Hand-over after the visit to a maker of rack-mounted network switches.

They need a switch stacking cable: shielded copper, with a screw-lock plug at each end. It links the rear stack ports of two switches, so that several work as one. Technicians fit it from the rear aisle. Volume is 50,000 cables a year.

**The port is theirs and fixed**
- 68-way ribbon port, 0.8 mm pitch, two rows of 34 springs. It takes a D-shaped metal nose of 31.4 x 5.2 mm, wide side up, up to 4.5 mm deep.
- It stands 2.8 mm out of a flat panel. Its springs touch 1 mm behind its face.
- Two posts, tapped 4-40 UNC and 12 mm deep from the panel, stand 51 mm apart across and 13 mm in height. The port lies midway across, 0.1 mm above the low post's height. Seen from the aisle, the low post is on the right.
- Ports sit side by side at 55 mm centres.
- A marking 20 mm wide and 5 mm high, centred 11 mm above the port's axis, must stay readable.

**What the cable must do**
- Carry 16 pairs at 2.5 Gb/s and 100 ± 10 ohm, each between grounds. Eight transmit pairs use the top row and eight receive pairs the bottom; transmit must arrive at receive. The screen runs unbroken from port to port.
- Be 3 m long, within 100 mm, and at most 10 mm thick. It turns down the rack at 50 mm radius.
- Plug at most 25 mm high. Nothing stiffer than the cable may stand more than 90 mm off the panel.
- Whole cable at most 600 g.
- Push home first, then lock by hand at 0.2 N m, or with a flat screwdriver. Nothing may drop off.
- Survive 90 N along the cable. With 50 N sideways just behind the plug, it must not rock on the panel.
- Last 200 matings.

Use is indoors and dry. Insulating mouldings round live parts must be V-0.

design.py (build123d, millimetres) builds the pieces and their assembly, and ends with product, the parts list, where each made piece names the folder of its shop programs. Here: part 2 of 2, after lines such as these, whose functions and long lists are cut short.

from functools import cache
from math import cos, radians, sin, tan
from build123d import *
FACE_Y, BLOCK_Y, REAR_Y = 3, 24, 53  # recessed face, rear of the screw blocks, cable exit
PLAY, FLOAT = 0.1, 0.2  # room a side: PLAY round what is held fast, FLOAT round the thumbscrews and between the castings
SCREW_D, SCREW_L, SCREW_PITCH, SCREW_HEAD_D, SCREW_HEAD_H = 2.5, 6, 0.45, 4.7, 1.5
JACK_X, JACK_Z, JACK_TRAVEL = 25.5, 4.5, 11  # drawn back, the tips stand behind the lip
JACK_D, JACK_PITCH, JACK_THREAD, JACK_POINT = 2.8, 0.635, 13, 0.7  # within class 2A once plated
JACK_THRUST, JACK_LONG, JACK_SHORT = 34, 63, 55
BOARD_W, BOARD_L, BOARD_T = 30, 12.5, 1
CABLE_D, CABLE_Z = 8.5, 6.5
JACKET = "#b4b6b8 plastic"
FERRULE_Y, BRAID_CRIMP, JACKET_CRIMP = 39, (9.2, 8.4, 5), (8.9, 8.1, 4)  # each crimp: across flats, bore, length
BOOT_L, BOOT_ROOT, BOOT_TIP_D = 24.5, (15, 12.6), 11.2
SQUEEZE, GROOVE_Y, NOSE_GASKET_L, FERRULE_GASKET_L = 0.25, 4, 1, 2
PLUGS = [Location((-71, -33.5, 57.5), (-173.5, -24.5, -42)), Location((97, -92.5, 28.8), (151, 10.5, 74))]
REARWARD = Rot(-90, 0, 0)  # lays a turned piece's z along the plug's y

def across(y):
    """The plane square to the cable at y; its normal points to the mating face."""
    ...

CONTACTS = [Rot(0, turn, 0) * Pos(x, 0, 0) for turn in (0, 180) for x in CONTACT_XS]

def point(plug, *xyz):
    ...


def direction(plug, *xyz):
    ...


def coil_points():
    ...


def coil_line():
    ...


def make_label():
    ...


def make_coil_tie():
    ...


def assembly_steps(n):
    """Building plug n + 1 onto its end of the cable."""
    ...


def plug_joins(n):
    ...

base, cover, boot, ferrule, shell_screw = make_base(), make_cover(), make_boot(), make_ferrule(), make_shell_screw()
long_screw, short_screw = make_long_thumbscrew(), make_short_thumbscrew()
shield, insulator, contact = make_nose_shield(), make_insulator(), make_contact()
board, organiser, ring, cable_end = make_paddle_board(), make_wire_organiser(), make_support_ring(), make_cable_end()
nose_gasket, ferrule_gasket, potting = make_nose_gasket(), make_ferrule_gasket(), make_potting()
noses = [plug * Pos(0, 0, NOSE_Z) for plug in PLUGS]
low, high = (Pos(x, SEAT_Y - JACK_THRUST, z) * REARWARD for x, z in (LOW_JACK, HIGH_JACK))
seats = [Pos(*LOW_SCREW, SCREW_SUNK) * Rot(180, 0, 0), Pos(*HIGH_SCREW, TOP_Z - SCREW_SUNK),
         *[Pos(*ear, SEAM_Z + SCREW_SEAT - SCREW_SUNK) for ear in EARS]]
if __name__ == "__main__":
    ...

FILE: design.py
    assembly = Compound(children=[
        *[plug * base for plug in PLUGS],  # Base
        *[plug * cover for plug in PLUGS],  # Cover
        *[plug * seat * shell_screw for plug in PLUGS for seat in seats],  # Shell screw
        *[plug * low * long_screw for plug in PLUGS],  # Long thumbscrew
        *[plug * high * short_screw for plug in PLUGS],  # Short thumbscrew
        *[nose * shield for nose in noses],  # Nose shield
        *[nose * across(GROOVE_Y + PLAY + NOSE_GASKET_L).location * nose_gasket for nose in noses],  # Nose gasket
        *[nose * insulator for nose in noses],  # Insulator
        *[nose * place * contact for nose in noses for place in CONTACTS],  # Contact
        *[nose * Pos(0, 0, -BOARD_T / 2) * board for nose in noses],  # Paddle board
        *[nose * organiser for nose in noses],  # Wire organiser
        *[nose * Rot(0, turn, 0) * potting for nose in noses for turn in (0, 180)],  # Potting
        *[plug * Pos(0, FERRULE_Y, CABLE_Z) * REARWARD * ferrule for plug in PLUGS],  # Ferrule
        *[plug * Pos(0, FERRULE_Y + FLOAT, CABLE_Z) * REARWARD * ferrule_gasket for plug in PLUGS],  # Ferrule gasket
        *[plug * Pos(0, FERRULE_Y, CABLE_Z) * REARWARD * ring for plug in PLUGS],  # Support ring
        *[plug * Pos(0, REAR_Y, CABLE_Z) * boot for plug in PLUGS],  # Boot
        *[plug * cable_end for plug in PLUGS],  # Cable end
        Pos() * make_label(),  # Label-1
        Pos() * make_coil_tie(),  # Coil tie-1
    ])

    # Each thumbscrew: its joint's name, its copy, its plug's number and its place
    jacks = [(f"{kind.lower()} screw {n + 1}", f"{kind} thumbscrew-{n + 1}", n + 1, plug * place)
             for n, plug in enumerate(PLUGS) for kind, place in (("Long", low), ("Short", high))]
    jack_thread = [{"male": True, "d": JACK_D, "pitch": JACK_PITCH, "from": [0, 0, 0], "to": [0, 0, JACK_THREAD]}]
    product = {
        "name": "Switch stacking cable, 3 m",
        "yearly": 50000,
        "pieces": {
            "Base": {"folder": "base", "material": "zinc", "finish": "nickel"},
            "Cover": {"folder": "cover", "material": "zinc", "finish": "nickel"},
            "Long thumbscrew": {"folder": "long_thumbscrew", "material": "free-cutting steel 11SMnPb30", "finish": "zinc steel", "threads": jack_thread},
            "Short thumbscrew": {"folder": "short_thumbscrew", "material": "free-cutting steel 11SMnPb30", "finish": "zinc steel", "threads": jack_thread},
            "Nose shield": {"folder": "nose_shield", "material": "steel DC01", "finish": "nickel"},
            "Nose gasket": {"folder": "nose_gasket", "material": "silicone", "finish": "dark grey rubber"},
            "Ferrule gasket": {"folder": "ferrule_gasket", "material": "silicone", "finish": "dark grey rubber"},
            "Insulator": {"folder": "insulator", "material": "PPS-GF40", "finish": "black plastic"},  # bears the soldering, and is V0 by nature
            "Contact": {"folder": "contact", "material": "phosphor bronze", "finish": "gold"},
            "Paddle board": {"folder": "paddle_board", "material": "FR4"},
            "Wire organiser": {"folder": "wire_organiser", "material": "PA6 V0", "finish": "black plastic"},
            "Ferrule": {"folder": "ferrule", "material": "brass C260", "finish": "tin", "set": True},
            "Support ring": {"folder": "support_ring", "material": "stainless steel 304", "finish": "stainless steel"},
            "Boot": {"folder": "boot", "material": "TPE", "finish": "black rubber"},
            "Shell screw": {"bought": "ISO 7046 M2.5x6 countersunk screw, cross recess", "material": "steel", "finish": "nickel",
                            "threads": [{"male": True, "d": SCREW_D, "pitch": SCREW_PITCH, "from": [0, 0, -SCREW_HEAD_H], "to": [0, 0, -SCREW_L]}]},
            "Cable end": {"bought": "twinax cable 8.5 mm, 16 shielded pairs 30 AWG, tinned braid, clear PVC jacket: stripped end",
                          "material": "copper", "finish": JACKET, "grams": 4},
            "Potting": {"bought": "UV-curing potting resin, 0.3 ml", "material": "resin", "finish": "clear", "grams": 0.3},
            "Label": {"bought": "self-adhesive wrap label 50 x 30", "material": "PET", "finish": "white plastic", "grams": 0.2, "flexible": True},
            "Coil tie": {"bought": "cable tie 4.8 x 160", "material": "PA6", "finish": "#d8d8d2 plastic", "grams": 1, "flexible": True},
        },
        "bodies": {"cable": ["Base-1", "Base-2"], **{name: [copy] for name, copy, _, _ in jacks}},
        "joins": [*plug_joins(0), *plug_joins(1), ["Coil tie-1", "Label-1", "tie"]],
        # Loose in the plug; in service the friction of the port's threads holds each screw
        "joints": [{"name": name, "type": "turn-slide", "on": "cable", "moves": name, "at": point(place, 0, 0, JACK_THRUST),
                    "axis": direction(place, 0, 0, 1), "range": [0, JACK_TRAVEL], "holds_by": "hand"} for name, _, _, place in jacks],
        "stops": [{"joint": f"{name}.slide", "at": end, "between": [copy, f"Base-{k}"]} for name, copy, k, _ in jacks for end in (0, JACK_TRAVEL)],

        "cables": [{"d": CABLE_D, "finish": JACKET, "through": [["cable", at, coil_line().tangent_at(at)] for at in coil_points()]}],
        "order": [*assembly_steps(0), *assembly_steps(1),
                  {"put": ["Label-1"], "in_place": "wound"}, {"put": ["Coil tie-1"], "in_place": "tied"}],
        "stands": False, "mounted": ["Base-1", "Base-2"], "part_of": "switch stack",
        "spec": {"mates": [["Long thumbscrew-1", "4-40 UNC"], ["Short thumbscrew-1", "4-40 UNC"]],
                 "swap": {"pull": direction(PLUGS[0], 0, 1, 0), "grip": "Base-1",
                          "release": "long screw 1",  # both screws of the plug
                          "tools": False, "undo": ["Long thumbscrew-1", "Short thumbscrew-1"]},
                 "loads": [{"on": f"Cable end-{n + 1}", "newtons": 90, "way": direction(plug, 0, 1, 0), "at": point(plug, 0, REAR_Y + BOOT_L, CABLE_Z)}
                           for n, plug in enumerate(PLUGS)] + [{"joint": f"{name}.turn", "newton_metres": 0.25} for name, *_ in jacks]},
        "show": [{"move": {f"{name}.slide": JACK_TRAVEL for name, *_ in jacks}, "seconds": 1.5},
                 {"move": {f"{name}.slide": 3 * JACK_PITCH for name, *_ in jacks}, "seconds": 1.5},
                 {"move": {f"{name}.{part}": to for name, *_ in jacks for part, to in (("slide", 0), ("turn", -3 * 360))}, "seconds": 3}],
    }
